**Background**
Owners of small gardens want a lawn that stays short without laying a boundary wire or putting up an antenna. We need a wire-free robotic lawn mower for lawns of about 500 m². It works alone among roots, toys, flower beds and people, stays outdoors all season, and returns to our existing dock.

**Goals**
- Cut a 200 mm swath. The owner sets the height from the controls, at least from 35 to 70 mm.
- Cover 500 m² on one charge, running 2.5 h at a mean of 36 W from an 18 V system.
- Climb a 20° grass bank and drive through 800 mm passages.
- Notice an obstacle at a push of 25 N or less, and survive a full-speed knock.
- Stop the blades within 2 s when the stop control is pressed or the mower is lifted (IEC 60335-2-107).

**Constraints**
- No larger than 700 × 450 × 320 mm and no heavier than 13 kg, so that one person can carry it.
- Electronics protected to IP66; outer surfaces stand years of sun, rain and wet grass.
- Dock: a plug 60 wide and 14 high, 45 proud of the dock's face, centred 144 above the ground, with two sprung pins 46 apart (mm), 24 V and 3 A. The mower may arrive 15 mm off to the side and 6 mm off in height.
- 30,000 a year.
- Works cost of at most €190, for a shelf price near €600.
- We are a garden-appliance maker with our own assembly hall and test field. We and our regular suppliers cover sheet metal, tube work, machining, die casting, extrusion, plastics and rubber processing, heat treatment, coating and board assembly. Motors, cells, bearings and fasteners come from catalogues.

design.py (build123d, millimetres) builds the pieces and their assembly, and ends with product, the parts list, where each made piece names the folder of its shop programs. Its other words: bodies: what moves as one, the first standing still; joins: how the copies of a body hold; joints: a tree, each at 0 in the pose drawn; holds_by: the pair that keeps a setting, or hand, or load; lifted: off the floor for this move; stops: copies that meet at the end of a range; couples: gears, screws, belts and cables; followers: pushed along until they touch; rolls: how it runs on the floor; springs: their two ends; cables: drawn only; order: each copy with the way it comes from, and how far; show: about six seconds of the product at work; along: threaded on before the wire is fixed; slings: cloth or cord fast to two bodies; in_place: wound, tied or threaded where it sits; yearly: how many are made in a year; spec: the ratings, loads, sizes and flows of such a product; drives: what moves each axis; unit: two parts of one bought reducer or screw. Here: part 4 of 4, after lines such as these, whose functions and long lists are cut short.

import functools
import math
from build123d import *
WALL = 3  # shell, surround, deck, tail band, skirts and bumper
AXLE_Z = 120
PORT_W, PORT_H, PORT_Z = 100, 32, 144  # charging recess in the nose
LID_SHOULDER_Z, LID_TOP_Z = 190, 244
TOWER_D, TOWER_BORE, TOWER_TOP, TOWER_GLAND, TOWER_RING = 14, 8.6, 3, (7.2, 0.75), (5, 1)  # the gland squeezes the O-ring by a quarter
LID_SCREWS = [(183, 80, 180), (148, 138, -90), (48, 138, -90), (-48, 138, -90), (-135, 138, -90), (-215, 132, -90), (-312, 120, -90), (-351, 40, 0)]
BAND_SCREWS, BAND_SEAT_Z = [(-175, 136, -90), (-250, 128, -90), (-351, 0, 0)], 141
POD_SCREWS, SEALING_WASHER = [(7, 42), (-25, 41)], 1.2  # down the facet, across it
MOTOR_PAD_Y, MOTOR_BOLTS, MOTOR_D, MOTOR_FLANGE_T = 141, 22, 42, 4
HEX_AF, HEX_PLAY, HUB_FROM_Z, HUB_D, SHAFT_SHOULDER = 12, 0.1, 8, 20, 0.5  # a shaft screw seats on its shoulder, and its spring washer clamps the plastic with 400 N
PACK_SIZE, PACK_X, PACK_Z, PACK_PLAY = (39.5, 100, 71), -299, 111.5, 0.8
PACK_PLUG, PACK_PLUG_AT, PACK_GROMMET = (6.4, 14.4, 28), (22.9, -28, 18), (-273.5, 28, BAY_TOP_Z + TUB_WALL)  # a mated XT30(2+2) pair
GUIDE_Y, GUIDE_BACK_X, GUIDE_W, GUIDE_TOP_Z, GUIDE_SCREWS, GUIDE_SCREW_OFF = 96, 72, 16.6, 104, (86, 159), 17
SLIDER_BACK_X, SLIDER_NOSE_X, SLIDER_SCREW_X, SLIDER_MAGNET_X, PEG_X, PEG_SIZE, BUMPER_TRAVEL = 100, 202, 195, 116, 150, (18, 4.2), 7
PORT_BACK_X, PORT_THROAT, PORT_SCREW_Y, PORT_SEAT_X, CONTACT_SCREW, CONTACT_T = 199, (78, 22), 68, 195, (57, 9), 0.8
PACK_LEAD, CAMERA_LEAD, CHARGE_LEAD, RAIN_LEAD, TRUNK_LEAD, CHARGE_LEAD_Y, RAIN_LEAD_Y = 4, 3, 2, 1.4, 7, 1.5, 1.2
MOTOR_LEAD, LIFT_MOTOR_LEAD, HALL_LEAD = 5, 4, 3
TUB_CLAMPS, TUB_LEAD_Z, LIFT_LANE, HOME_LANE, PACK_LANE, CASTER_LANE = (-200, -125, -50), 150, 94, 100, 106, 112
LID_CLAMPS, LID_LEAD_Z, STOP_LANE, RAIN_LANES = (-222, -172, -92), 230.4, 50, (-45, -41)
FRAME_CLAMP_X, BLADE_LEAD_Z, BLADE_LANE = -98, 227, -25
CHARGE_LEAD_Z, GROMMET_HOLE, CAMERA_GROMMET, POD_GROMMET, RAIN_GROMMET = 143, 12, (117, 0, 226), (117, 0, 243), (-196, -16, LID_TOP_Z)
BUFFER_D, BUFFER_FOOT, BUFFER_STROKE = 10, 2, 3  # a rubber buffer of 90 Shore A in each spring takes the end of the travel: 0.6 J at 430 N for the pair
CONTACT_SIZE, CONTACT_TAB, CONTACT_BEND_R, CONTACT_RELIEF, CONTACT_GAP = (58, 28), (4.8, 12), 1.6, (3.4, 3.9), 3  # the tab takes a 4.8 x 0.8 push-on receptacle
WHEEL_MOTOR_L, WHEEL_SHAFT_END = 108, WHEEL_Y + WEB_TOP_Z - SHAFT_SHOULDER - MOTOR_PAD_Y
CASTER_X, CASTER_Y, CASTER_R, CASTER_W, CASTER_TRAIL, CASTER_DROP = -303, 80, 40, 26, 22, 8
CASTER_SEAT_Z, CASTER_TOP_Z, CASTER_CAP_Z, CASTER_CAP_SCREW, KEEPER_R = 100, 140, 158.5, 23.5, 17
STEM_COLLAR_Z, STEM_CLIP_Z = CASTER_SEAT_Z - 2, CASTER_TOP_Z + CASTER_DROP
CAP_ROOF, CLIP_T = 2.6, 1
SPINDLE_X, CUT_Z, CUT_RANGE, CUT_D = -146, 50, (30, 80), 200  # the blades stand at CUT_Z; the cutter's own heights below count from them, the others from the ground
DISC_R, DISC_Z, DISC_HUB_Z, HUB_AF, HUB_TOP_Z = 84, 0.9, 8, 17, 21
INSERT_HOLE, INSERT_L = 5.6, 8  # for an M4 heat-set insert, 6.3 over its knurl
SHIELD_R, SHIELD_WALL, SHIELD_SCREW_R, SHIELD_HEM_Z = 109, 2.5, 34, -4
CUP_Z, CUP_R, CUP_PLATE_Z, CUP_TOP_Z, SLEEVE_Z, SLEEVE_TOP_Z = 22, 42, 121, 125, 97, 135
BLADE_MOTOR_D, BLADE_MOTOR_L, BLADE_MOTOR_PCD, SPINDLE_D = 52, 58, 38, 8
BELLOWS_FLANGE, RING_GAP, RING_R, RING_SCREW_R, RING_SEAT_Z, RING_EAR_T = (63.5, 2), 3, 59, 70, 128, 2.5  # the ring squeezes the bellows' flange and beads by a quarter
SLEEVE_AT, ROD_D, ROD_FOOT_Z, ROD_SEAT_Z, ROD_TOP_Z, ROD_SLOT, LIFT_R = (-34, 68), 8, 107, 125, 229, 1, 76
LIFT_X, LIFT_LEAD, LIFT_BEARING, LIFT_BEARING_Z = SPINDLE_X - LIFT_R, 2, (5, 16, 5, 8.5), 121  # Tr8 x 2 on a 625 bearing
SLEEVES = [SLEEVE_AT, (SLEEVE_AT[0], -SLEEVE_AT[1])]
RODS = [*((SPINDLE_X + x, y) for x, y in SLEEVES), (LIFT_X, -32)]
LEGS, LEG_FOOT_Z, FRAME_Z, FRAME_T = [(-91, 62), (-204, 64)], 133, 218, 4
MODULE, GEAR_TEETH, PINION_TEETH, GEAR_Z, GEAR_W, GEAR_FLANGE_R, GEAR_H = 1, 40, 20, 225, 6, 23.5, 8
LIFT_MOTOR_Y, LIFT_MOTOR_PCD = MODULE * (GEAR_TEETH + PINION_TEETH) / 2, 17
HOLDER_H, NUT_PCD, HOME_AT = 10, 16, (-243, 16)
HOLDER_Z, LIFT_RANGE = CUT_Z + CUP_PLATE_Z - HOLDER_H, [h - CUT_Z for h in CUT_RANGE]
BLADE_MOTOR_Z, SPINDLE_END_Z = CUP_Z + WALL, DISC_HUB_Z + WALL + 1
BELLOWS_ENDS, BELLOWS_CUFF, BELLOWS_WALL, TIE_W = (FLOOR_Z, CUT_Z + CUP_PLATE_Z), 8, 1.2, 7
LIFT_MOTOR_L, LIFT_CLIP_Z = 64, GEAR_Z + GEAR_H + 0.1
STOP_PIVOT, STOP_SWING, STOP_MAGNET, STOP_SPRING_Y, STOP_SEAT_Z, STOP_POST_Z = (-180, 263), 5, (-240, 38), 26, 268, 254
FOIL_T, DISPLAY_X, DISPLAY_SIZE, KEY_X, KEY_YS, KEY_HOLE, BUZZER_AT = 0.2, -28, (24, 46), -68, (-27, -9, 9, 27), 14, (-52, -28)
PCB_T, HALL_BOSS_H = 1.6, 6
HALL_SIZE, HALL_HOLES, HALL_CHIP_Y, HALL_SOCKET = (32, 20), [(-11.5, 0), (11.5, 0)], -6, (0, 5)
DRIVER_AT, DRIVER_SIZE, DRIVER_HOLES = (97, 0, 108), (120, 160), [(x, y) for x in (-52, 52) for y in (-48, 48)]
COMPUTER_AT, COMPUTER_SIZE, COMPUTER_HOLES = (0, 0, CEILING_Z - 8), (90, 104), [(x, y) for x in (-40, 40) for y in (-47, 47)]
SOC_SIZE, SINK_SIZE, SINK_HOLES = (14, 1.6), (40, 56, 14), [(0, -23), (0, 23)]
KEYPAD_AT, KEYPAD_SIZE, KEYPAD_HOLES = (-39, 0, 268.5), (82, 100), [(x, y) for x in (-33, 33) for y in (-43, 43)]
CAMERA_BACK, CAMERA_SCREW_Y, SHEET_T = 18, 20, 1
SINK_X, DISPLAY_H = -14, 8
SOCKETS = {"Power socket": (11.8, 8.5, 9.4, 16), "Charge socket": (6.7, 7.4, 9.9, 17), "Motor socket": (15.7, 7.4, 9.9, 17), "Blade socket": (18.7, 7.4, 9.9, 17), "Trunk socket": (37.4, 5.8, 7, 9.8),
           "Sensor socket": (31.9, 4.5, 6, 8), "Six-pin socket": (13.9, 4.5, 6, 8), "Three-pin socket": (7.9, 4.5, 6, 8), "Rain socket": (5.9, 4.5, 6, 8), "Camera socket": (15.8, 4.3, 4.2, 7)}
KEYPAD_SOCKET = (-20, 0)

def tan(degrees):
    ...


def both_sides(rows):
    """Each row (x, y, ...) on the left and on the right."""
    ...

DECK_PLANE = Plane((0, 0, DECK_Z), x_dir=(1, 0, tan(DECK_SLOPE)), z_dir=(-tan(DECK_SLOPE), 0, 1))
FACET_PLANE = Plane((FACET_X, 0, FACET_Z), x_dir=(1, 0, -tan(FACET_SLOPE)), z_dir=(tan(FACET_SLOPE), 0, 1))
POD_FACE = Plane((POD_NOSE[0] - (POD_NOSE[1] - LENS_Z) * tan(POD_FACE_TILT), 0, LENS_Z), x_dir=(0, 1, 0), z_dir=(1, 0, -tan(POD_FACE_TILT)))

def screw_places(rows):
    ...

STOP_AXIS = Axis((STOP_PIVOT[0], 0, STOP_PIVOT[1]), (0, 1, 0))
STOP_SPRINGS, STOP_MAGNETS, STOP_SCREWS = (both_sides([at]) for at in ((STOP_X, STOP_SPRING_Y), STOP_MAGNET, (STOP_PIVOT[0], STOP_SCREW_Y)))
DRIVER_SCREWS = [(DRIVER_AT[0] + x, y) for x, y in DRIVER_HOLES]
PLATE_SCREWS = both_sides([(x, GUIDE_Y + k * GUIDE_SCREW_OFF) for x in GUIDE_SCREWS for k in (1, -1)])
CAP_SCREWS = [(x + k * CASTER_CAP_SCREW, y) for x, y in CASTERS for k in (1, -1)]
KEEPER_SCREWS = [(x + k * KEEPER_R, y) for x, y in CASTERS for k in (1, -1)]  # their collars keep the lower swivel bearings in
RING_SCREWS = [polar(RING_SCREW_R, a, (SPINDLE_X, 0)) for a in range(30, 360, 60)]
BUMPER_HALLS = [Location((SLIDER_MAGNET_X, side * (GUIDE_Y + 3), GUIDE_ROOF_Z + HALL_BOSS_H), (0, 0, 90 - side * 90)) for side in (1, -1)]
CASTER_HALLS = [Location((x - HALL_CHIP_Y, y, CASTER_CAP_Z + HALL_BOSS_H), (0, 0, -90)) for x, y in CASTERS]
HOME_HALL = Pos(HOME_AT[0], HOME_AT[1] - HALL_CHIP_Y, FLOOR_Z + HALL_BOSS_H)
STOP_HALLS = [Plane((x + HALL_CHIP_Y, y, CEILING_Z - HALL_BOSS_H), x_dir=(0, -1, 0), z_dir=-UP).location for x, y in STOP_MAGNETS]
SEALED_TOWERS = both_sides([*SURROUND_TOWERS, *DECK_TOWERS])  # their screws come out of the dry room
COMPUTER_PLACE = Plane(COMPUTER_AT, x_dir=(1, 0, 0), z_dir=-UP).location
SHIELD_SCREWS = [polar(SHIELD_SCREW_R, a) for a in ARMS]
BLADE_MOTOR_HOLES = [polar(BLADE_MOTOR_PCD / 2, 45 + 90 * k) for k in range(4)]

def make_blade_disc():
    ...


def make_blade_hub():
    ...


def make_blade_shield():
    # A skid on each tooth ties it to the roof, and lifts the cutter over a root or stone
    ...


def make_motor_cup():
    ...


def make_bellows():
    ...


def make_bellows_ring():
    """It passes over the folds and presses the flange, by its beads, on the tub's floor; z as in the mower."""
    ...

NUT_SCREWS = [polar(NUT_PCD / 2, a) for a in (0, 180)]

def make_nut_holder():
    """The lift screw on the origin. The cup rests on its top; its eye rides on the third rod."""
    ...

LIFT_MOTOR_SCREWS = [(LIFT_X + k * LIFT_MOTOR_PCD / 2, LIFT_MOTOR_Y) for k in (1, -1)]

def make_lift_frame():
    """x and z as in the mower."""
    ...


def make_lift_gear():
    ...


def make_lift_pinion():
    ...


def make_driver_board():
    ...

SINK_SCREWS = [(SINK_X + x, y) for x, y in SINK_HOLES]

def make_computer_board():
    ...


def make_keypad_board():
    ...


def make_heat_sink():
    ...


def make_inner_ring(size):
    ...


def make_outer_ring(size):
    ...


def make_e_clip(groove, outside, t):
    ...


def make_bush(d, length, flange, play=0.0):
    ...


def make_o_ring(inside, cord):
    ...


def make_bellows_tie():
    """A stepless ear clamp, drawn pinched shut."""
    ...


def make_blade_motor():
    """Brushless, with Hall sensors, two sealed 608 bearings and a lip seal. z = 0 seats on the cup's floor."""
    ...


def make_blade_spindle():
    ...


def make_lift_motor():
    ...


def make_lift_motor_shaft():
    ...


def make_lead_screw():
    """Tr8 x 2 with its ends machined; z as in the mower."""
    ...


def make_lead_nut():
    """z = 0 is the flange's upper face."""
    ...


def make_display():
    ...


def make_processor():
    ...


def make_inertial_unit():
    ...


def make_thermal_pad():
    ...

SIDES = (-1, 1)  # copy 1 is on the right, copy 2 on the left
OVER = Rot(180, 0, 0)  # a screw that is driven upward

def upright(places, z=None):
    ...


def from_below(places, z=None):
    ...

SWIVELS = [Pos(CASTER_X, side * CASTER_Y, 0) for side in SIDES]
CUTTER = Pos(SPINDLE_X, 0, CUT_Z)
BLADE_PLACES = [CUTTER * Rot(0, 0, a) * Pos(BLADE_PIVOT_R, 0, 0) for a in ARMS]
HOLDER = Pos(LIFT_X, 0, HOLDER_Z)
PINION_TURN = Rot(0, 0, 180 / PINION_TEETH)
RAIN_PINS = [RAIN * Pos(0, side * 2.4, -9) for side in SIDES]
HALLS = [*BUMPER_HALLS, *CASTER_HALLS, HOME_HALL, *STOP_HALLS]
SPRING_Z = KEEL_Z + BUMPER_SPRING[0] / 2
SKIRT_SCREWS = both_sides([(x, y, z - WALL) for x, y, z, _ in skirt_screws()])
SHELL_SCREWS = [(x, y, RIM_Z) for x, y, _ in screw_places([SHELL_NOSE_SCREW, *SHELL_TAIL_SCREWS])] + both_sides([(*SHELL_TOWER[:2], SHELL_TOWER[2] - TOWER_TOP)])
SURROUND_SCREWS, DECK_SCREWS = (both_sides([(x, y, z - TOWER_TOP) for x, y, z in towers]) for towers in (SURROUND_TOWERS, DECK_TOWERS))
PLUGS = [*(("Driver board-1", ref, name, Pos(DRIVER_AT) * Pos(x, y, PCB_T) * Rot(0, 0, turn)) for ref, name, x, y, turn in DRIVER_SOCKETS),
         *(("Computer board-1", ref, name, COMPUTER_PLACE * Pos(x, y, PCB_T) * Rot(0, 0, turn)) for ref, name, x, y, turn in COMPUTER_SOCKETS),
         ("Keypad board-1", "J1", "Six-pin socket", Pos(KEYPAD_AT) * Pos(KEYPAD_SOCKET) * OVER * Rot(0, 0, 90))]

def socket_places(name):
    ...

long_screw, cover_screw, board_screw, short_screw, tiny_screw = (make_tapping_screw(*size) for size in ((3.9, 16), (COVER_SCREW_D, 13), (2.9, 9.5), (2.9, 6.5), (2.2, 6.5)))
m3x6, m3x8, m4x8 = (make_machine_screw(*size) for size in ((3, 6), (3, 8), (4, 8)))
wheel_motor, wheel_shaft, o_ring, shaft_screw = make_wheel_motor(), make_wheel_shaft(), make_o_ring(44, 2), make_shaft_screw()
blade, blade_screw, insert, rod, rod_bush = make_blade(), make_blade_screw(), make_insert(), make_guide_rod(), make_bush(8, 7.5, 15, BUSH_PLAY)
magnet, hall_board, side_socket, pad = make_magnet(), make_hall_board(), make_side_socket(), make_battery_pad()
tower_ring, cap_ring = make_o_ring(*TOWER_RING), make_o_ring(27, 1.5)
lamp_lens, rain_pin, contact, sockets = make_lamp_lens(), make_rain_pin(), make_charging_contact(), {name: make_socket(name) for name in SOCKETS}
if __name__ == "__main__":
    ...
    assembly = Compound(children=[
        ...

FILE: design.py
        *[place * Pos(0, 0, CASTER_TOP_Z + 0.575) * cap_ring for place in SWIVELS],  # Cap O-ring
        *[place * cover_screw for place in upright(CAP_SCREWS, CASTER_TOP_Z + WALL)],  # Cap screw
        *[place * rod for place in upright(RODS, ROD_FOOT_Z)],  # Guide rod
        Location() * make_lift_frame(),  # Lift frame-1
        *[place * long_screw for place in upright(both_sides(LEGS), LEG_FOOT_Z + TOWER_TOP)],  # Frame screw
        Pos(LIFT_X, 0, LIFT_BEARING_Z) * make_outer_ring(LIFT_BEARING),  # Lift outer ring-1
        Pos(LIFT_X, 0, LIFT_BEARING_Z) * make_inner_ring(LIFT_BEARING),  # Lift inner ring-1
        Pos(LIFT_X, 0, FRAME_Z) * OVER * make_bush(6, 6, 12),  # Lift bush-1
        Pos(LIFT_X, 0, 0) * make_lead_screw(),  # Lead screw-1
        Pos(LIFT_X, 0, GEAR_Z) * make_lift_gear(),  # Lift gear-1
        Pos(LIFT_X, 0, LIFT_CLIP_Z) * make_e_clip(4, 9.3, 0.7),  # Gear clip-1
        Pos(LIFT_X, LIFT_MOTOR_Y, FRAME_Z) * make_lift_motor(),  # Lift motor-1
        Pos(LIFT_X, LIFT_MOTOR_Y, FRAME_Z) * PINION_TURN * make_lift_motor_shaft(),  # Lift motor shaft-1
        Pos(LIFT_X, LIFT_MOTOR_Y, GEAR_Z) * PINION_TURN * make_lift_pinion(),  # Lift pinion-1
        *[place * m3x8 for place in upright(LIFT_MOTOR_SCREWS, FRAME_Z + FRAME_T)],  # Lift motor screw
        HOLDER * make_lead_nut(),  # Lead nut-1
        HOLDER * make_nut_holder(),  # Nut holder-1
        *[HOLDER * place * board_screw for place in from_below(NUT_SCREWS, -3.5)],  # Nut screw
        Pos(*HOME_AT, HOLDER_Z) * magnet,  # Home magnet-1
        CUTTER * make_motor_cup(),  # Motor cup-1
        *[CUTTER * place * rod_bush for place in upright(SLEEVES, SLEEVE_TOP_Z) + from_below(SLEEVES, SLEEVE_Z)],  # Rod bush
        Pos(SPINDLE_X, 0, 0) * make_bellows(),  # Bellows-1
        Pos(SPINDLE_X, 0, BELLOWS_ENDS[1] - BELLOWS_CUFF / 2) * make_bellows_tie(),  # Bellows tie-1
        Pos(SPINDLE_X, 0, 0) * make_bellows_ring(),  # Bellows ring-1
        *[place * board_screw for place in upright(RING_SCREWS, RING_SEAT_Z + RING_EAR_T)],  # Ring screw
        CUTTER * Pos(0, 0, BLADE_MOTOR_Z) * make_blade_motor(),  # Blade motor-1
        CUTTER * Pos(0, 0, BLADE_MOTOR_Z) * make_blade_spindle(),  # Blade spindle-1
        CUTTER * Pos(0, 0, BLADE_MOTOR_Z + 0.575) * make_o_ring(46, 1.5),  # Cup O-ring-1
        *[CUTTER * place * m4x8 for place in from_below(BLADE_MOTOR_HOLES, CUP_Z)],  # Blade motor screw
        CUTTER * make_blade_shield(),  # Blade shield-1
        *[CUTTER * place * cover_screw for place in from_below(SHIELD_SCREWS, CUP_Z - SHIELD_WALL)],  # Shield screw
        CUTTER * make_blade_hub(),  # Blade hub-1
        CUTTER * make_blade_disc(),  # Blade disc-1
        CUTTER * Pos(0, 0, DISC_HUB_Z) * OVER * shaft_screw,  # Disc screw-1
        *[place * Pos(0, 0, DISC_Z) * OVER * insert for place in BLADE_PLACES],  # Blade insert
        *[place * blade for place in BLADE_PLACES],  # Blade
        *[place * Pos(0, 0, DISC_Z) * OVER * blade_screw for place in BLADE_PLACES],  # Blade screw
        Pos(DRIVER_AT) * make_driver_board(),  # Driver board-1
        Pos(DRIVER_AT) * Pos(0, 0, PCB_T) * make_inertial_unit(),  # Inertial unit-1
        *[place * board_screw for place in upright(DRIVER_SCREWS, DRIVER_AT[2] + PCB_T)],  # Driver screw
        COMPUTER_PLACE * make_computer_board(),  # Computer board-1
        *[COMPUTER_PLACE * place * board_screw for place in upright(COMPUTER_HOLES, PCB_T)],  # Computer screw
        COMPUTER_PLACE * Pos(SINK_X, 0, PCB_T) * make_processor(),  # Processor-1
        COMPUTER_PLACE * Pos(SINK_X, 0, PCB_T + SOC_SIZE[1]) * make_thermal_pad(),  # Thermal pad-1
        COMPUTER_PLACE * Pos(SINK_X, 0, PCB_T) * make_heat_sink(),  # Heat sink-1
        *[COMPUTER_PLACE * place * m3x6 for place in from_below(SINK_SCREWS, 0)],  # Sink screw
        Pos(KEYPAD_AT) * make_keypad_board(),  # Keypad board-1
        Pos(DISPLAY_X, 0, KEYPAD_AT[2] + PCB_T) * make_display(),  # Display-1
        *[Pos(KEYPAD_AT) * place * tiny_screw for place in from_below(KEYPAD_HOLES, 0)],  # Keypad screw
        *[place * hall_board for place in HALLS],  # Hall board
        *[place * Pos(*HALL_SOCKET, PCB_T) * side_socket for place in HALLS],  # Hall socket
        *[place * hole * tiny_screw for place in HALLS for hole in upright(HALL_HOLES, PCB_T)],  # Hall screw
        *[place * sockets["Power socket"] for place in socket_places("Power socket")],  # Power socket
        *[place * sockets["Charge socket"] for place in socket_places("Charge socket")],  # Charge socket
        *[place * sockets["Blade socket"] for place in socket_places("Blade socket")],  # Blade socket
        *[place * sockets["Trunk socket"] for place in socket_places("Trunk socket")],  # Trunk socket
        *[place * sockets["Sensor socket"] for place in socket_places("Sensor socket")],  # Sensor socket
        *[place * sockets["Rain socket"] for place in socket_places("Rain socket")],  # Rain socket
        *[place * sockets["Motor socket"] for place in socket_places("Motor socket")],  # Motor socket
        *[place * sockets["Six-pin socket"] for place in socket_places("Six-pin socket")],  # Six-pin socket
        *[place * sockets["Three-pin socket"] for place in socket_places("Three-pin socket")],  # Three-pin socket
        *[place * sockets["Camera socket"] for place in socket_places("Camera socket")],  # Camera socket
    ])


# ---------------------------------------------------------------- product
def copies(name, last, first=1):
    return [f"{name}-{k}" for k in range(first, last + 1)]


def made(folder, material, finish, **more):
    return {"folder": folder, "material": material, "finish": finish, **more}


def bought(name, material, finish, grams, **more):
    return {"bought": name, "material": material, "finish": finish, "grams": grams, **more}


def thread(d, pitch, at, z0, z1, male=False):
    return {"male": male, "d": d, "pitch": pitch, "from": [*at, z0], "to": [*at, z1]}


def put(names, way, travel):
    return {"put": [names] if isinstance(names, str) else names, "from": list(way), "travel": travel}

def group(name, first, *steps):
    return {"group": name, "steps": [{"put": [first] if isinstance(first, str) else first}, *steps]}


def point(place, x=0, y=0, z=0):
    return tuple((place * Pos(x, y, z)).position)


def plug_end(board_name, reference):
    name, place = next((name, place) for on, ref, name, place in PLUGS if (on, ref) == (board_name, reference))
    return point(place, z=SOCKETS[name][3])


def onto(reference, z, along=0):
    """The last two corners of a lead that comes down on a socket of the driver board."""
    x, y, top = plug_end("Driver board-1", reference)
    return (x + along, y, z), (x + along, y, top)


def up_to(reference, z, across=0):
    """The last two corners of a lead that comes up to a socket of the computer board."""
    x, y, top = plug_end("Computer board-1", reference)
    return (x, y + across, z), (x, y + across, top)


def lead(d, *corners, finish="black rubber", moving=0):
    """A cable along straights, bent at 3.5 diameters at each corner; its first points may ride on the cutter."""
    corners = [Vector(c) for c in corners]
    ways = [(b - a).normalized() for a, b in zip(corners, corners[1:])]
    stations = [(corners[0], ways[0])]
    for corner, a, b in zip(corners[1:], ways, ways[1:]):
        reach = 3.5 * d * tan(a.get_angle(b) / 2)
        stations += [(corner - a * reach, a), (corner + b * reach, b)]
    stations.append((corners[-1], ways[-1]))
    return {"d": d, "finish": finish, "through": [["cutter" if k < moving else "chassis", [round(v, 2) for v in p], [round(v, 3) for v in way]] for k, (p, way) in enumerate(stations)]}


def hall_lead(place, out, *corners):
    end = HALL_SOCKET[1] + 6
    return lead(HALL_LEAD, point(place, 0, end, PCB_T + 2.5), point(place, 0, end + out, PCB_T + 2.5), *corners, finish="grey plastic")


WHITE, BLACK, DARK, GREY = "#eeeeea plastic", "#0d0f14 plastic", "#202226 plastic", "#4a4d52 plastic"
ABOVE, BELOW, AHEAD, BEHIND = (0, 0, 1), (0, 0, -1), (1, 0, 0), (-1, 0, 0)
DECK_UP, DECK_DOWN, FACET_UP, FACET_DOWN, LENS_OUT, LENS_IN = (tuple(plane.z_dir * k) for plane in (DECK_PLANE, FACET_PLANE, POD_FACE) for k in (1, -1))
HANDS = [(1, "right", -1), (2, "left", 1)]
WHEEL_UNIT = "brushless planetary gear motor 42 mm, 18 V 20 W, 120:1, with Hall sensors and lip seal"
BLADE_UNIT = "brushless motor 52 mm, 18 V 50 W, 2800 rpm, with Hall sensors and lip seal"
LIFT_UNIT = "DC gear motor 25 mm, 18 V 4 W, 150 rpm, with encoder"
SCREW_UNIT = "lead screw Tr8x2 with flanged nut, ends machined"
SOCKET_COPIES = [(on, f"{name}-{[p[2] for p in PLUGS[:k + 1]].count(name)}") for k, (on, _, name, _) in enumerate(PLUGS)]
PACK_PLUG_END = point(Pos(PACK_X, 0, PACK_Z) * Pos(PACK_PLUG_AT), z=PACK_PLUG[2] / 2)
MOTOR_TOP_Z, MOTOR_END_Y = CUT_Z + BLADE_MOTOR_Z + BLADE_MOTOR_L, MOTOR_PAD_Y - WHEEL_MOTOR_L


def sockets_on(board_name):
    return [copy for on, copy in SOCKET_COPIES if on == board_name]


def fit_halls(numbers, way):
    return [*(step for k in numbers for step in (group(f"sensor {k}", f"Hall board-{k}", put(f"Hall socket-{k}", way, 10)), put(f"@sensor {k}", way, 90))),
            put([f"Hall screw-{2 * k - i}" for k in numbers for i in (1, 0)], way, 15)]


product = {
    "name": "Wire-free robotic lawn mower",
    "yearly": 30000,
    "pieces": {  # the outer pieces of PP, PC and PET are UV-stabilised grades
        "Tub": made("tub", "PP-GF30", DARK),
        "Lid": made("lid", "PP-GF30", DARK),
        "Lid seal": made("lid_seal", "silicone", "#b9552f rubber"),
        "Shell": made("shell", "ASA", WHITE),
        "Surround": made("surround", "ASA", BLACK),
        "Deck": made("deck", "ASA", "#e2e4e4 plastic"),
        "Deck gasket": made("deck_gasket", "foam", "black foam"),
        "Keypad foil": made("keypad_foil", "PET", BLACK, flexible=True),
        "Display window": made("display_window", "PC", "clear"),
        "Rain sensor": made("rain_sensor", "ASA", DARK),
        "Stop button": made("stop_button", "ASA", "#d8232e plastic"),
        "Stop spring": made("stop_spring", "stainless steel 304", "stainless steel"),
        "Camera pod": made("pod", "ASA", WHITE),
        "Pod gasket": made("pod_gasket", "foam", "black foam"),
        "Camera bracket": made("camera_bracket", "galvanised steel DX51D", "zinc steel"),
        "Lamp lens": made("lamp_lens", "PC", "#c9ced2 plastic"),
        "Tail band": made("tail_band", "PP", DARK),
        "Right skirt": made("right_skirt", "PP", DARK),
        "Left skirt": made("left_skirt", "PP", DARK),
        "Bumper": made("bumper", "PP", DARK),
        "Bumper slider": made("bumper_slider", "acetal (POM)", DARK),
        "Bumper buffer": made("bumper_buffer", "rubber EPDM", "black rubber"),
        "Bumper spring": made("bumper_spring", "stainless steel 304", "stainless steel"),
        "Slider plate": made("slider_plate", "stainless steel 304", "stainless steel"),
        "Charging socket": made("charging_socket", "ASA", WHITE),
        "Charging contact": made("charging_contact", "brass C260", "nickel"),
        "Battery pad": made("battery_pad", "foam", "black foam"),
        "Battery hatch": made("battery_hatch", "PC-ABS", DARK),
        "Hatch gasket": made("hatch_gasket", "foam", "black foam"),
        "Wheel well": made("wheel_well", "PP", DARK),
        "Wheel rim": made("wheel_rim", "PP", DARK),
        "Tyre": made("tyre", "TPE", "black rubber"),
        "Wheel cover": made("wheel_cover", "ASA", WHITE),
        "Wheel trim": made("wheel_trim", "ASA", DARK),
        "Hub cap": made("hub_cap", "ASA", WHITE),
        "Caster stem": made("caster_stem", "stainless steel 304", "stainless steel"),
        "Drop spring": made("drop_spring", "stainless steel 304", "stainless steel"),
        "Caster fork": made("caster_fork", "PA6-GF30", DARK),
        "Caster wheel": made("caster_wheel", "PA6", DARK),
        "Caster axle": made("caster_axle", "cold-heading steel C10C", "zinc steel"),
        "Caster cap": made("caster_cap", "PC-ABS", GREY),
        "Guide rod": made("guide_rod", "stainless steel 303", "stainless steel"),
        "Lift frame": made("lift_frame", "PA6-GF30", GREY),
        "Lift gear": made("lift_gear", "acetal (POM)", WHITE),
        "Lift pinion": made("lift_pinion", "acetal (POM)", WHITE),
        "Nut holder": made("nut_holder", "PA6-GF30", GREY),
        "Motor cup": made("motor_cup", "PA6-GF30", GREY),
        "Bellows": made("bellows", "rubber EPDM", "black rubber"),
        "Bellows ring": made("bellows_ring", "PA6-GF30", GREY),
        "Blade shield": made("blade_shield", "PP", DARK),
        "Blade hub": made("blade_hub", "aluminium A380", "aluminium"),
        "Blade disc": made("blade_disc", "PA6-GF30", GREY),
        "Blade": made("blade", "stainless steel 420", "stainless steel"),
        "Driver board": made("driver_board", "FR4", "green plastic"),
        "Computer board": made("computer_board", "FR4", "green plastic"),
        "Keypad board": made("keypad_board", "FR4", "green plastic"),
        "Hall board": made("hall_board", "FR4", "green plastic"),
        "Heat sink": made("heat_sink", "aluminium 6063-T6", "aluminium", threads=[thread(3, 0.5, at, 0, SOC_SIZE[1] + 3.5) for at in SINK_HOLES]),
        "Wheel motor": bought(WHEEL_UNIT, "steel", "aluminium", 740),
        "Wheel shaft": bought(WHEEL_UNIT, "steel", "stainless steel", 56, threads=[thread(5, 0.8, (0, 0), WHEEL_SHAFT_END, WHEEL_SHAFT_END - 15)]),
        "Blade motor": bought(BLADE_UNIT, "steel", "aluminium", 560, threads=[thread(4, 0.7, at, 0, 8) for at in BLADE_MOTOR_HOLES]),
        "Blade spindle": bought(BLADE_UNIT, "steel", "stainless steel", 22, threads=[thread(5, 0.8, (0, 0), SPINDLE_END_Z - BLADE_MOTOR_Z, SPINDLE_END_Z - BLADE_MOTOR_Z + 12)]),
        "Lift motor": bought(LIFT_UNIT, "steel", "zinc steel", 100, threads=[thread(3, 0.5, (k * LIFT_MOTOR_PCD / 2, 0), 0, -6) for k in SIDES]),
        "Lift motor shaft": bought(LIFT_UNIT, "steel", "stainless steel", 1.8),
        "Lead screw": bought(SCREW_UNIT, "stainless steel", "stainless steel", 36),
        "Lead nut": bought(SCREW_UNIT, "brass", "brass", 12),
        "Battery": bought("lithium-ion pack 18 V 7 Ah, 5S2P 18650, with protection board, thermistor and XT30(2+2) socket", "plastic", "#2f5fa8 plastic", 620),
        "Camera": bought("coated camera module 2 MP with M12 lens and two white LEDs, 5 V 1 W", "plastic", "black plastic", 22, threads=[thread(3, 0.5, (k * CAMERA_SCREW_Y, 0), -CAMERA_BACK, 6.5 - CAMERA_BACK) for k in SIDES]),
        "Camera glass": bought("cover glass 23 x 17 x 1, black-masked round the lens", "glass", BLACK, 1),
        "Display": bought("LCD module 128 x 64, I2C, 3.3 V 0.1 W", "glass", BLACK, 12),
        "Processor": bought("vision processor with memory and supplies in one package, BGA 14 x 14, 5 V 2.5 W", "plastic", "black plastic", 1),
        "Thermal pad": bought("thermal pad 14 x 14 x 0.6", "silicone", "grey rubber", 0.3),
        "Inertial unit": bought("six-axis inertial unit, LGA 3 x 2.5 x 0.9, 3.3 V", "plastic", "black plastic", 0.02),
        "Power socket": bought("JST VH header and plug, 3 pins, 10 A", "PA6", "white plastic", 2.5),
        "Charge socket": bought("Micro-Fit 3.0 header and plug, 2 pins, 5 A", "PA6", "black plastic", 1),
        "Blade socket": bought("Micro-Fit 3.0 header and plug, 10 pins, 5 A", "PA6", "black plastic", 3.5),
        "Trunk socket": bought("JST XH header and plug, 14 pins, 3 A", "PA6", "white plastic", 2.5),
        "Sensor socket": bought("JST PH header and plug, 15 pins, 2 A", "PA6", "white plastic", 2),
        "Rain socket": bought("JST PH header and plug, 2 pins, 2 A", "PA6", "white plastic", 0.4),
        "Motor socket": bought("Micro-Fit 3.0 header and plug, 8 pins, 5 A", "PA6", "black plastic", 3),
        "Six-pin socket": bought("JST PH header and plug, 6 pins, 2 A", "PA6", "white plastic", 1),
        "Three-pin socket": bought("JST PH header and plug, 3 pins, 2 A", "PA6", "white plastic", 0.5),
        "Hall socket": bought("JST PH side-entry header and plug, 3 pins, 2 A", "PA6", "white plastic", 0.5),
        "Camera socket": bought("JST GH header and plug, 10 pins, 1 A", "PA6", "white plastic", 0.6),
        **{f"{name} grommet": bought(f"slit sealing grommet for a 12 mm hole in a 3.5 mm wall and {count} x {d} mm cable", "rubber EPDM", "black rubber", 1.2)
           for name, count, d in (("Nose", 2, CHARGE_LEAD), ("Rain", 2, RAIN_LEAD), ("Camera", 1, CAMERA_LEAD), ("Pack", 1, PACK_LEAD))},
        "Vent": bought("snap-in membrane vent for a 12 mm hole", "TPE", "black rubber", 1),
        "Bellows tie": bought("stepless ear clamp, 7 wide, for a 98 mm cuff", "stainless steel 304", "stainless steel", 13),
        "Rod bush": bought("flanged polymer bush 8 x 10 x 7.5", "acetal (POM)", "#d9c98a plastic", 0.45),
        "Lift bush": bought("flanged polymer bush 6 x 8 x 6", "acetal (POM)", "#d9c98a plastic", 0.3),
        "Bearing spacer": bought("spacer sleeve 10.2 x 14 x 24", "steel", "zinc steel", 13.6),
        "Rain pin": bought("stainless pin 2 x 12", "stainless steel 316", "stainless steel", 0.3),
        **dict.fromkeys(("Collar screw", "Keeper screw"), bought("thread-forming screw 2.9 x 9.5 with 10 mm collar", "stainless steel", "stainless steel", 1, threads=[thread(2.9, -1.1, (0, 0), 0, -9.5, True)])),
        "Gearmotor screw": bought("thread-forming screw 3.9 x 19 with 12 mm collar", "stainless steel", "stainless steel", 3, threads=[thread(3.9, -1.3, (0, 0), 0, -19, True)]),
        **{f"{name} screw": bought(f"thread-forming screw 3.9 x {length} with 12 mm bonded sealing washer", "stainless steel", "stainless steel", grams, threads=[thread(3.9, -1.3, (0, 0), 0, SEALING_WASHER - length, True)])
           for name, length, grams in (("Pod", 19, 3), ("Rear pod", 32, 4))},
        "Blade screw": bought("blade shoulder screw M4 x 7 with locking patch", "stainless steel", "stainless steel", 2, threads=[thread(4, 0.7, (0, 0), 0, -7, True)]),
        **dict.fromkeys(("Wheel screw", "Disc screw"), bought("hexagon shoulder screw M5 x 12 with captive 20 mm conical spring washer and locking patch", "stainless steel", "stainless steel", 6.5, threads=[thread(5, 0.8, (0, 0), -SHAFT_SHOULDER, -12, True)])),
        **{f"{name} screw": {"bought": "TAPPING 3.9x16"} for name in ("Lid", "Band", "Skirt", "Bumper", "Socket", "Hatch", "Trim", "Frame")},
        **{f"{name} screw": {"bought": "TAPPING 3.9x13"} for name in ("Shell", "Surround", "Deck", "Cap", "Shield")},
        **{f"{name} screw": {"bought": "TAPPING 2.9x9.5"} for name in ("Plate", "Nut", "Ring", "Driver", "Computer")},
        **{f"{name} screw": {"bought": "TAPPING 2.2x6.5"} for name in ("Keypad", "Hall")},
        **{f"{name} screw": {"bought": "ISO7045 M3x6"} for name in ("Camera", "Sink")},
        **{f"{name} motor screw": bought(f"pan-head screw M{d} x 8 with locking patch", "steel", "zinc steel", grams, threads=[thread(d, pitch, (0, 0), 0, -8, True)])
           for name, d, pitch, grams in (("Lift", 3, 0.5, 0.8), ("Blade", 4, 0.7, 1.7))},
        "Contact screw": {"bought": "TAPPING 2.9x6.5"},
        **{f"{name} magnet": {"bought": "MAGNET 8x3"} for name in ("Stop", "Slider", "Stem", "Home")},
        **{f"{name} {side} ring": bought(f"sealed ball bearing {size}-2RS", "steel", "steel", grams * share) for name, size, grams in (("Swivel", 6000, 19), ("Lift", 625, 5)) for side, share in (("inner", 0.3), ("outer", 0.7))},
        **{f"{name} clip": {"bought": f"DIN6799 {size}"} for name, size in (("Stem", 8), ("Gear", 4))},
        "Axle clip": {"bought": "DIN6799 5", "material": "stainless steel", "finish": "stainless steel"},
        "Blade insert": bought("heat-set insert M4 x 8, 6.3 over its knurl, for a 5.6 hole", "brass", "brass", 1, threads=[thread(4, 0.7, (0, 0), 0, -INSERT_L)]),
        **{f"{name} O-ring": {"bought": f"ORING {size}"} for name, size in (("Motor", "44x2"), ("Cup", "46x1.5"), ("Cap", "27x1.5"), ("Tower", "5x1"))},
    },
    "bodies": {
        "chassis": ["Tub-1"],
        **{f"{hand} wheel": [*(f"{name}-{k}" for name in ("Wheel shaft", "Wheel rim", "Tyre", "Wheel cover", "Wheel trim", "Wheel screw", "Hub cap")), *copies("Trim screw", 3 * k, 3 * k - 2)] for k, hand, _ in HANDS},
        **{f"{hand} swivel": [f"Swivel inner ring-{k}", f"Swivel inner ring-{k + 2}", f"Bearing spacer-{k}"] for k, hand, _ in HANDS},
        **{f"{hand} fork": [f"{name}-{k}" for name in ("Caster stem", "Stem clip", "Stem magnet", "Caster fork", "Caster axle", "Axle clip")] for k, hand, _ in HANDS},
        **{f"{hand} caster": [f"Caster wheel-{k}"] for k, hand, _ in HANDS},
        "bumper": ["Bumper-1", *copies("Bumper slider", 2), *copies("Slider magnet", 2), *copies("Bumper screw", 2)],
        "stop button": ["Stop button-1", *copies("Stop magnet", 2)],
        "lift pinion": ["Lift motor shaft-1", "Lift pinion-1"],
        "lift screw": ["Lead screw-1", "Lift inner ring-1", "Lift gear-1", "Gear clip-1"],
        "lift nut": ["Lead nut-1", "Nut holder-1", "Home magnet-1", *copies("Nut screw", 2)],
        "cutter": ["Motor cup-1", "Blade motor-1", "Cup O-ring-1", "Blade shield-1", "Bellows-1", "Bellows tie-1", *copies("Rod bush", 4), *copies("Blade motor screw", 4), *copies("Shield screw", 3)],
        "disc": ["Blade spindle-1", "Blade hub-1", "Blade disc-1", "Disc screw-1", *copies("Blade insert", 3), *copies("Blade screw", 3)],
        **{f"blade {k}": [f"Blade-{k}"] for k in (1, 2, 3)},
    },
    "joins": [
        *([f"{a}-{k}", f"{b}-{k}", how] for k in (1, 2) for a, b, how in (("Tyre", "Wheel rim", "overmould"), ("Hub cap", "Wheel trim", "snap"), ("Caster fork", "Caster stem", "overmould"),
                                                                         ("Stem magnet", "Caster stem", "glue"), ("Slider magnet", "Bumper slider", "press"))),
        *([copy, on, how] for name, count, on, how in (
            ("Swivel outer ring", 4, "Tub-1", "press"), ("Lift outer ring", 1, "Tub-1", "press"), ("Lift inner ring", 1, "Lead screw-1", "press"), ("Lift bush", 1, "Lift frame-1", "press"),
            ("Lift pinion", 1, "Lift motor shaft-1", "press"), ("Rod bush", 4, "Motor cup-1", "press"), ("Blade insert", 3, "Blade disc-1", "press"), ("Home magnet", 1, "Nut holder-1", "glue"),
            ("Stop magnet", 2, "Stop button-1", "glue"), ("Rain pin", 2, "Rain sensor-1", "glue"), ("Rain sensor", 1, "Deck-1", "glue"), ("Display window", 1, "Deck-1", "glue"),
            ("Keypad foil", 1, "Deck-1", "glue"), ("Camera glass", 1, "Camera pod-1", "glue"), ("Lamp lens", 2, "Camera pod-1", "glue"), ("Deck gasket", 1, "Deck-1", "glue"),
            ("Pod gasket", 1, "Surround-1", "glue"), ("Hatch gasket", 1, "Battery hatch-1", "glue"), ("Thermal pad", 1, "Processor-1", "glue"), ("Processor", 1, "Computer board-1", "solder"), ("Inertial unit", 1, "Driver board-1", "solder"), ("Display", 1, "Keypad board-1", "solder")) for copy in copies(name, count)),
        ["Battery pad-1", "Battery-1", "glue"], ["Battery pad-2", "Battery hatch-1", "glue"],
        ["Nose grommet-1", "Tub-1", "snap"], ["Pack grommet-1", "Tub-1", "snap"], ["Camera grommet-1", "Lid-1", "snap"], ["Camera grommet-2", "Surround-1", "snap"], ["Rain grommet-1", "Lid-1", "snap"], ["Vent-1", "Lid-1", "snap"],
        # The tie clamps the bellows' cuff on the cup's collar, and the ring its flange on the tub's floor
        ["Bellows tie-1", "Bellows-1", "clamp"], ["Bellows-1", "Motor cup-1", "clamp"],
        *([copy, on, "solder"] for on, copy in SOCKET_COPIES),
        *([f"Hall socket-{k}", f"Hall board-{k}", "solder"] for k in range(1, len(HALLS) + 1)),
    ],
    "joints": [
        *(joint for k, hand, side in HANDS for joint in (
            {"name": f"{hand} wheel", "type": "hinge", "on": "chassis", "moves": f"{hand} wheel", "at": [0, side * MOTOR_PAD_Y, AXLE_Z], "axis": [0, 1, 0]},
            {"name": f"{hand} swivel", "type": "hinge", "on": "chassis", "moves": f"{hand} swivel", "at": [CASTER_X, side * CASTER_Y, CASTER_SEAT_Z], "axis": [0, 0, 1]},
            {"name": f"{hand} drop", "type": "slide", "on": f"{hand} swivel", "moves": f"{hand} fork", "at": [CASTER_X, side * CASTER_Y, CASTER_SEAT_Z], "axis": [0, 0, 1], "range": [-CASTER_DROP, 0], "lifted": True, "holds_by": "load"},  # the mower's weight holds it up against its spring
            {"name": f"{hand} caster", "type": "hinge", "on": f"{hand} fork", "moves": f"{hand} caster", "at": [CASTER_X - CASTER_TRAIL, side * CASTER_Y, CASTER_R], "axis": [0, 1, 0]})),
        {"name": "bumper", "type": "slide", "on": "chassis", "moves": "bumper", "at": [PEG_X, 0, SPRING_Z], "axis": [-1, 0, 0], "range": [0, BUMPER_TRAVEL]},
        {"name": "stop", "type": "hinge", "on": "chassis", "moves": "stop button", "at": list(STOP_AXIS.position), "axis": list(STOP_AXIS.direction), "range": [0, STOP_SWING]},
        {"name": "lift pinion", "type": "hinge", "on": "chassis", "moves": "lift pinion", "at": [LIFT_X, LIFT_MOTOR_Y, FRAME_Z], "axis": [0, 0, 1]},
        {"name": "lift screw", "type": "hinge", "on": "chassis", "moves": "lift screw", "at": [LIFT_X, 0, LIFT_BEARING_Z], "axis": [0, 0, 1]},
        {"name": "height", "type": "slide", "on": "chassis", "moves": "lift nut", "at": [LIFT_X, 0, HOLDER_Z], "axis": [0, 0, 1], "range": LIFT_RANGE},
        {"name": "float", "type": "slide", "on": "chassis", "moves": "cutter", "at": [SPINDLE_X, 0, CUT_Z + CUP_PLATE_Z], "axis": [0, 0, 1], "range": [ROD_SEAT_Z + 1 - SLEEVE_Z - CUT_Z, FRAME_Z - 1 - SLEEVE_TOP_Z - CUT_Z]},
        {"name": "disc", "type": "hinge", "on": "cutter", "moves": "disc", "at": [SPINDLE_X, 0, CUT_Z + BLADE_MOTOR_Z], "axis": [0, 0, 1]},
        *({"name": f"blade {k}", "type": "hinge", "on": "disc", "moves": f"blade {k}", "at": list(point(place)), "axis": [0, 0, 1]} for k, place in enumerate(BLADE_PLACES, 1)),
    ],
    "stops": [
        *({"joint": "bumper", "at": at, "between": ["Bumper slider-1", "Tub-1"]} for at in (0, BUMPER_TRAVEL)),
        *({"joint": "height", "at": at, "between": ["Nut holder-1", end]} for at, end in zip(LIFT_RANGE, ("Tub-1", "Lift frame-1"))),
        *({"joint": "stop", "at": at, "between": ["Stop button-1", "Lid-1"]} for at in (0, STOP_SWING)),
        *({"joint": f"{hand} drop", "at": at, "between": [f"{name}-{k}", f"Swivel inner ring-{k + upper}"]} for k, hand, _ in HANDS for at, name, upper in ((0, "Caster stem", 0), (-CASTER_DROP, "Stem clip", 2))),
    ],
    "couples": [
        {"follows": "lift screw", "drive": "height", "ratio": -360 / LIFT_LEAD, "between": ["Lead screw-1", "Lead nut-1"], "unit": True},
        {"follows": "lift pinion", "drive": "lift screw", "ratio": -GEAR_TEETH / PINION_TEETH, "between": ["Lift pinion-1", "Lift gear-1"]},
    ],
    "followers": [{"joint": "float", "between": ["Motor cup-1", "Nut holder-1"], "toward": -1}],
    "rolls": {"along": [1, 0, 0], "wheels": [pair for k, hand, _ in HANDS for pair in ([f"{hand} wheel", f"Tyre-{k}"], [f"{hand} caster", f"Caster wheel-{k}"])]},
    "springs": [
        *({"copy": f"Bumper spring-{k}", "from": ["chassis", [GUIDE_BACK_X + BUFFER_FOOT, side * GUIDE_Y, SPRING_Z]], "to": ["bumper", [SLIDER_BACK_X, side * GUIDE_Y, SPRING_Z]]} for k, _, side in HANDS),
        *({"copy": f"Stop spring-{k}", "from": ["chassis", [*at, LID_TOP_Z]], "to": ["stop button", [*at, STOP_SEAT_Z]]} for k, at in enumerate(STOP_SPRINGS, 1)),
        *({"copy": f"Drop spring-{k}", "from": [f"{hand} fork", [CASTER_X, side * CASTER_Y, STEM_CLIP_Z + CLIP_T]], "to": ["chassis", [CASTER_X, side * CASTER_Y, CASTER_CAP_Z - CAP_ROOF]]} for k, hand, side in HANDS),
    ],
    "slings": [["Bellows-1", "chassis", "cutter"]],
    "drives": [
        *({"joint": f"{hand} wheel", "by": [f"Wheel motor-{k}", f"Wheel shaft-{k}"], "rated": 3.5, "peak": 7, "speed": 216} for k, hand, _ in HANDS),
        {"joint": "disc", "by": ["Blade motor-1", "Blade spindle-1"], "rated": 0.17, "peak": 0.4, "speed": 16800},
        {"joint": "height", "by": ["Lift motor-1", "Lift motor shaft-1"], "rated": 150, "peak": 200, "speed": 2.5},  # the bridge limits the current to 0.26 A
    ],
    # Rails: BATT 18 V from the pack (J1, with its thermistor) through a 10 A fuse and the main switch, 2 A mean and 9 A peak; DOCK 24 V 3 A from the nose contacts (J2) to the charger;
    # 5 V 3 A from the driver board's converter for the computer and camera; 3.3 V 0.5 A for the controller, inertial unit, keypad and Hall sensors.
    # Wheel motors: three-phase bridges, 2.5 A peak each, phases and Hall sensors in one cable to J3 (left) and J4 (right). Blade motor: the third bridge, 5 A peak, J5.
    # Lift motor: H-bridge, limited to 0.26 A, with its encoder, J6. No brakes: the bridges short the windings. Bumper, caster lift and height home: one loom to J8.
    # The top hangs on one trunk cable (J7), long enough to stand it beside the tub; camera, keypad with its power key, stop sensors and rain pins plug into the computer board.
    # Stop button: two Hall sensors, each of which takes the enable from all four bridges; the controller then holds them off until a key is pressed.
    "cables": [
        # The pack's lead is folded in the bay, so that the pack is plugged in outside the mower
        lead(PACK_LEAD, PACK_PLUG_END, (*PACK_PLUG_END[:2], 182), (PACK_GROMMET[0], 0, 182), (PACK_GROMMET[0], 0, 118), (*PACK_GROMMET[:2], 118), (*PACK_GROMMET[:2], 206), (-262, 64, 206),
             (-218, PACK_LANE, TUB_LEAD_Z), (-34, PACK_LANE, TUB_LEAD_Z), (-14, PACK_LANE, 176), (-14, 0, 176), *onto("J1", 176), finish="red plastic"),
        *(lead(CHARGE_LEAD, (PORT_BACK_X - CONTACT_TAB[1], side * 3.4, PORT_Z), (182, side * 3.4, PORT_Z), (176, side * CHARGE_LEAD_Y, CHARGE_LEAD_Z), (plug_end("Driver board-1", "J2")[0] + side * 1.5, side * CHARGE_LEAD_Y, CHARGE_LEAD_Z),
               *onto("J2", CHARGE_LEAD_Z, side * 1.5), finish=colour) for side, colour in ((-1, "red plastic"), (1, "black plastic"))),
        *(lead(MOTOR_LEAD, (6, side * MOTOR_END_Y, 126), (6, side * 14, 126), (6, side * 14, 162), *onto(reference, 162)) for side, reference in ((-1, "J4"), (1, "J3"))),
        lead(MOTOR_LEAD, (SPINDLE_X + 10, 0, MOTOR_TOP_Z), (SPINDLE_X + 10, 0, 146), (SPINDLE_X - 20, 18, 166), (SPINDLE_X - 26, -16, 186),
             (SPINDLE_X, BLADE_LANE, BLADE_LEAD_Z), (-66, BLADE_LANE, BLADE_LEAD_Z), (-66, BLADE_LANE, 171), *onto("J5", 171), moving=3),
        lead(LIFT_MOTOR_LEAD, (LIFT_X, LIFT_MOTOR_Y, FRAME_Z - LIFT_MOTOR_L), (LIFT_X, LIFT_MOTOR_Y, 136), (LIFT_X, LIFT_LANE, TUB_LEAD_Z), (-20, LIFT_LANE, TUB_LEAD_Z), (24, 50, 174), *onto("J6", 174)),
        lead(TRUNK_LEAD, *onto("J7", 168)[::-1], (150, 90, 168), (70, 90, 172), (70, -90, 176), (-14, -90, 182), (-14, -22, 188), *up_to("J1", 190), finish="grey plastic"),
        hall_lead(HOME_HALL, 16, (HOME_AT[0], HOME_LANE, TUB_LEAD_Z), (93, HOME_LANE, TUB_LEAD_Z), *onto("J8", 144, -12)),
        *(hall_lead(place, 16, (-254, side * 106, 156), (-222, side * CASTER_LANE, TUB_LEAD_Z), (40, side * CASTER_LANE, TUB_LEAD_Z), (105 + along, side * CASTER_LANE, 158), *onto("J8", 158, along))
          for place, side, along in zip(CASTER_HALLS, (1, -1), (-6, 0))),
        *(hall_lead(place, 11, (SLIDER_MAGNET_X, side * 121, 150), *onto("J8", 150, along)) for place, side, along in zip(BUMPER_HALLS, (1, -1), (6, 12))),
        lead(4, plug_end("Keypad board-1", "J1"), (KEYPAD_AT[0] + KEYPAD_SOCKET[0], 0, 204), *up_to("J3", 204), finish="grey plastic"),
        lead(CAMERA_LEAD, point(POD_FACE.location, z=-CAMERA_BACK - 3), (*POD_GROMMET[:2], 260), (*CAMERA_GROMMET[:2], 202), *up_to("J2", 202)),
        *(hall_lead(place, 11, (-267, side * 65, 224), (-236, side * STOP_LANE, LID_LEAD_Z), (-76, side * STOP_LANE, LID_LEAD_Z), (-52, side * STOP_LANE, 194), *up_to(reference, 194))
          for place, side, reference in zip(STOP_HALLS, (1, -1), ("J4", "J5"))),
        *(lead(RAIN_LEAD, point(pin), point(pin, z=-7), *((RAIN_GROMMET[0], RAIN_GROMMET[1] + side * RAIN_LEAD_Y, z) for z in (256, LID_LEAD_Z - 1 - side)), (-188 + side, lane, LID_LEAD_Z),
               (-70, lane, LID_LEAD_Z), (-40, lane, 210 + side), *up_to("J6", 210 + side, -side), finish="grey plastic") for pin, side, lane in zip(RAIN_PINS, SIDES, RAIN_LANES)),
    ],
    "order": [
        {"put": ["Tub-1"]},
        *(put([f"Swivel outer ring-{k}", f"Swivel inner ring-{k}"], BELOW, 20) for k in (1, 2)),
        put(copies("Keeper screw", len(KEEPER_SCREWS)), BELOW, 15),
        put(copies("Bearing spacer", 2), ABOVE, 60),
        *(put([f"Swivel outer ring-{k}", f"Swivel inner ring-{k}"], ABOVE, 40) for k in (3, 4)),
        *(step for k, hand, side in HANDS for step in (
            group(f"{hand} gearmotor", [f"Wheel motor-{k}", f"Wheel shaft-{k}"], put(f"Motor O-ring-{k}", (0, -side, 0), 120)),
            put(f"@{hand} gearmotor", (0, side, 0), 120),
            put(f"Wheel well-{k}", (0, side, 0), 50),
            put(copies("Gearmotor screw", 4 * k, 4 * k - 3), (0, side, 0), 60),
            group(f"{hand} slider", f"Bumper slider-{k}", put(f"Slider magnet-{k}", ABOVE, 10)),
            put(f"@{hand} slider", BELOW, 25))),
        put("Tail band-1", BELOW, 150),
        put(copies("Band screw", len(screw_places(BAND_SCREWS))), BELOW, 65),
        put("Right skirt-1", BELOW, 100),
        put("Left skirt-1", BELOW, 100),
        put(copies("Skirt screw", len(SKIRT_SCREWS)), BELOW, 22),
        *(step for k, hand, side in HANDS for step in (
            group(f"{hand} caster", f"Caster stem-{k}", put(f"Caster fork-{k}", BELOW, 20), put(f"Caster wheel-{k}", BELOW, 60), put(f"Caster axle-{k}", (0, -side, 0), 50), put(f"Axle clip-{k}", BEHIND, 15)),
            put(f"@{hand} caster", BELOW, 70))),
        *(step for k, hand, _ in HANDS for step in (group(f"{hand} spring", f"Bumper buffer-{k}", put(f"Bumper spring-{k}", AHEAD, 30)), put(f"@{hand} spring", BELOW, 25))),
        put(copies("Slider plate", 2), BELOW, 10),
        put(copies("Plate screw", len(PLATE_SCREWS)), BELOW, 15),
        put(copies("Stem clip", 2), BEHIND, 15),
        put(copies("Stem magnet", 2), ABOVE, 15),
        put(copies("Drop spring", 2), ABOVE, 15),
        *(step for k, hand, _ in HANDS for step in (group(f"{hand} cap", f"Caster cap-{k}", put(f"Cap O-ring-{k}", BELOW, 10)), put(f"@{hand} cap", ABOVE, 30))),
        put(copies("Cap screw", 4), ABOVE, 25),
        *fit_halls(range(1, 6), ABOVE),
        # The bearing is pressed on the screw by its inner ring, and then into the tub by its outer ring, with a forked sleeve that enters under the nut
        group("lift screw", ["Lead screw-1", "Lead nut-1"], put("Nut holder-1", ABOVE, 80), put(copies("Nut screw", 2), BELOW, 15), put("Home magnet-1", BELOW, 10),
              put(["Lift outer ring-1", "Lift inner ring-1"], BELOW, 10)),
        put("@lift screw", ABOVE, 110),
        group("blade motor", ["Blade motor-1", "Blade spindle-1"], put("Cup O-ring-1", BELOW, 20)),
        group("boot", "Bellows-1", put("Bellows ring-1", ABOVE, 60), put("Bellows tie-1", ABOVE, 15)),
        group("cutter", "Motor cup-1", put(copies("Rod bush", 2), ABOVE, 15), put(copies("Rod bush", 4, 3), BELOW, 15), put("@blade motor", ABOVE, 120), put(copies("Blade motor screw", 4), BELOW, 15),
              put("@boot", BELOW, 110)),
        put("@cutter", ABOVE, 190),
        put(copies("Ring screw", len(RING_SCREWS)), ABOVE, 25),
        put(copies("Guide rod", 3), ABOVE, 130),
        group("lift frame", "Lift frame-1", put("Lift bush-1", BELOW, 10), put(["Lift motor-1", "Lift motor shaft-1"], BELOW, 20), put(copies("Lift motor screw", 2), ABOVE, 15), put("Lift pinion-1", ABOVE, 10)),
        put("@lift frame", ABOVE, 120),
        put(copies("Frame screw", 4), ABOVE, 110),
        put("Lift gear-1", ABOVE, 15),
        put("Gear clip-1", BEHIND, 12),
        put("Nose grommet-1", AHEAD, 10),
        put("Pack grommet-1", ABOVE, 10),
        group("charging socket", "Charging socket-1", put(copies("Charging contact", 2), BEHIND, 10), put(copies("Contact screw", 4), BEHIND, 12)),
        put("@charging socket", AHEAD, 30),
        put(copies("Socket screw", 2), AHEAD, 35),
        group("driver", "Driver board-1", put(["Inertial unit-1", *sockets_on("Driver board-1")], ABOVE, 10)),
        put("@driver", ABOVE, 30),
        put(copies("Driver screw", 4), ABOVE, 25),
        put("Lid seal-1", ABOVE, 90),
        group("computer", "Computer board-1", put(["Processor-1", *sockets_on("Computer board-1")], BELOW, 10), put("Thermal pad-1", BELOW, 10), put("Heat sink-1", BELOW, 15), put(copies("Sink screw", 2), ABOVE, 12)),
        group("camera", "Camera bracket-1", put("Camera-1", LENS_OUT, 15), put(copies("Camera screw", 2), LENS_IN, 12)),
        group("pod", "Camera pod-1", put(["Camera glass-1", *copies("Lamp lens", 2)], LENS_OUT, 10), put("@camera", FACET_DOWN, 50)),
        group("surround", "Surround-1", put("Camera grommet-2", ABOVE, 15), put("Pod gasket-1", FACET_UP, 15), put("@pod", FACET_UP, 20), put(copies("Pod screw", 2), FACET_DOWN, 22), put(copies("Rear pod screw", 2), FACET_DOWN, 38)),
        group("keypad", "Keypad board-1", put("Display-1", ABOVE, 10), put(sockets_on("Keypad board-1"), BELOW, 10)),
        group("stop button", "Stop button-1", put(copies("Stop magnet", 2), BELOW, 10)),
        group("rain sensor", "Rain sensor-1", put(copies("Rain pin", 2), DECK_DOWN, 10)),
        group("deck", "Deck-1", put("Display window-1", BELOW, 40), put("Keypad foil-1", DECK_UP, 10), put("@rain sensor", DECK_UP, 20), put("@keypad", BELOW, 40), put(copies("Keypad screw", 4), BELOW, 30),
              put("Deck gasket-1", BELOW, 15)),

        group("top", "Lid-1", put(["Camera grommet-1", "Rain grommet-1", "Vent-1", *copies("Tower O-ring", len(SEALED_TOWERS))], ABOVE, 12), *fit_halls((6, 7), BELOW), put("@computer", BELOW, 90), put(copies("Computer screw", 4), BELOW, 15),
              put(copies("Stop spring", 2), ABOVE, 25), put("@stop button", ABOVE, 45), put(copies("Collar screw", 2), ABOVE, 15),
              put("Shell-1", ABOVE, 150), put(copies("Shell screw", len(SHELL_SCREWS)), BELOW, 70), put("@surround", ABOVE, 90), put(copies("Surround screw", len(SURROUND_SCREWS)), BELOW, 100),
              put("@deck", ABOVE, 60), put(copies("Deck screw", len(DECK_SCREWS)), BELOW, 110)),
        put("@top", ABOVE, 130),
        put(copies("Lid screw", 2 * len(LID_SCREWS)), BELOW, 130),
        group("battery", "Battery-1", put("Battery pad-1", ABOVE, 10)),
        put("@battery", BELOW, 80),
        group("hatch", "Battery hatch-1", put(["Hatch gasket-1", "Battery pad-2"], ABOVE, 10)),
        put("@hatch", BELOW, 115),
        put(copies("Hatch screw", 4), BELOW, 22),
        put("Blade shield-1", BELOW, 40),
        put(copies("Shield screw", 3), BELOW, 30),
        put("Blade hub-1", BELOW, 30),
        group("disc", "Blade disc-1", put(copies("Blade insert", 3), BELOW, 12), put(copies("Blade", 3), BELOW, 10), put(copies("Blade screw", 3), BELOW, 12)),
        put("@disc", BELOW, 30),
        put("Disc screw-1", BELOW, 25),
        *(step for k, hand, side in HANDS for step in (
            group(f"{hand} wheel", f"Wheel rim-{k}", {"put": [f"Tyre-{k}"], "in_place": "poured"}, put(f"Wheel cover-{k}", (0, side, 0), 20), put(f"Wheel trim-{k}", (0, side, 0), 25),
                  put(copies("Trim screw", 3 * k, 3 * k - 2), (0, -side, 0), 40)),
            put(f"@{hand} wheel", (0, side, 0), 60),
            put(f"Wheel screw-{k}", (0, side, 0), 35),
            put(f"Hub cap-{k}", (0, side, 0), 25))),
        put("Bumper-1", AHEAD, 100),
        put(copies("Bumper screw", 2), BELOW, 35),
    ],
    "show": [
        {"move": {"height": 30}, "seconds": 1},
        {"move": {"height": -15, "disc": 720}, "seconds": 1},
        {"move": {"roll": 600, "disc": 3600}, "seconds": 2.5, "steady": True},
        {"move": {"bumper": BUMPER_TRAVEL, "roll": 600 + BUMPER_TRAVEL, "disc": 3960}, "seconds": 0.3},
        {"move": {"bumper": 0, "roll": 450, "right swivel": 180, "left swivel": -180, "disc": 4680}, "seconds": 1},
        {"move": {"stop": STOP_SWING}, "seconds": 0.4},
    ],
    "spec": {"size": [617, 408, 288], "grams": 11500, "volts": 18, "watts": 36, "ip": 66, "run_hours": 2.5},
}
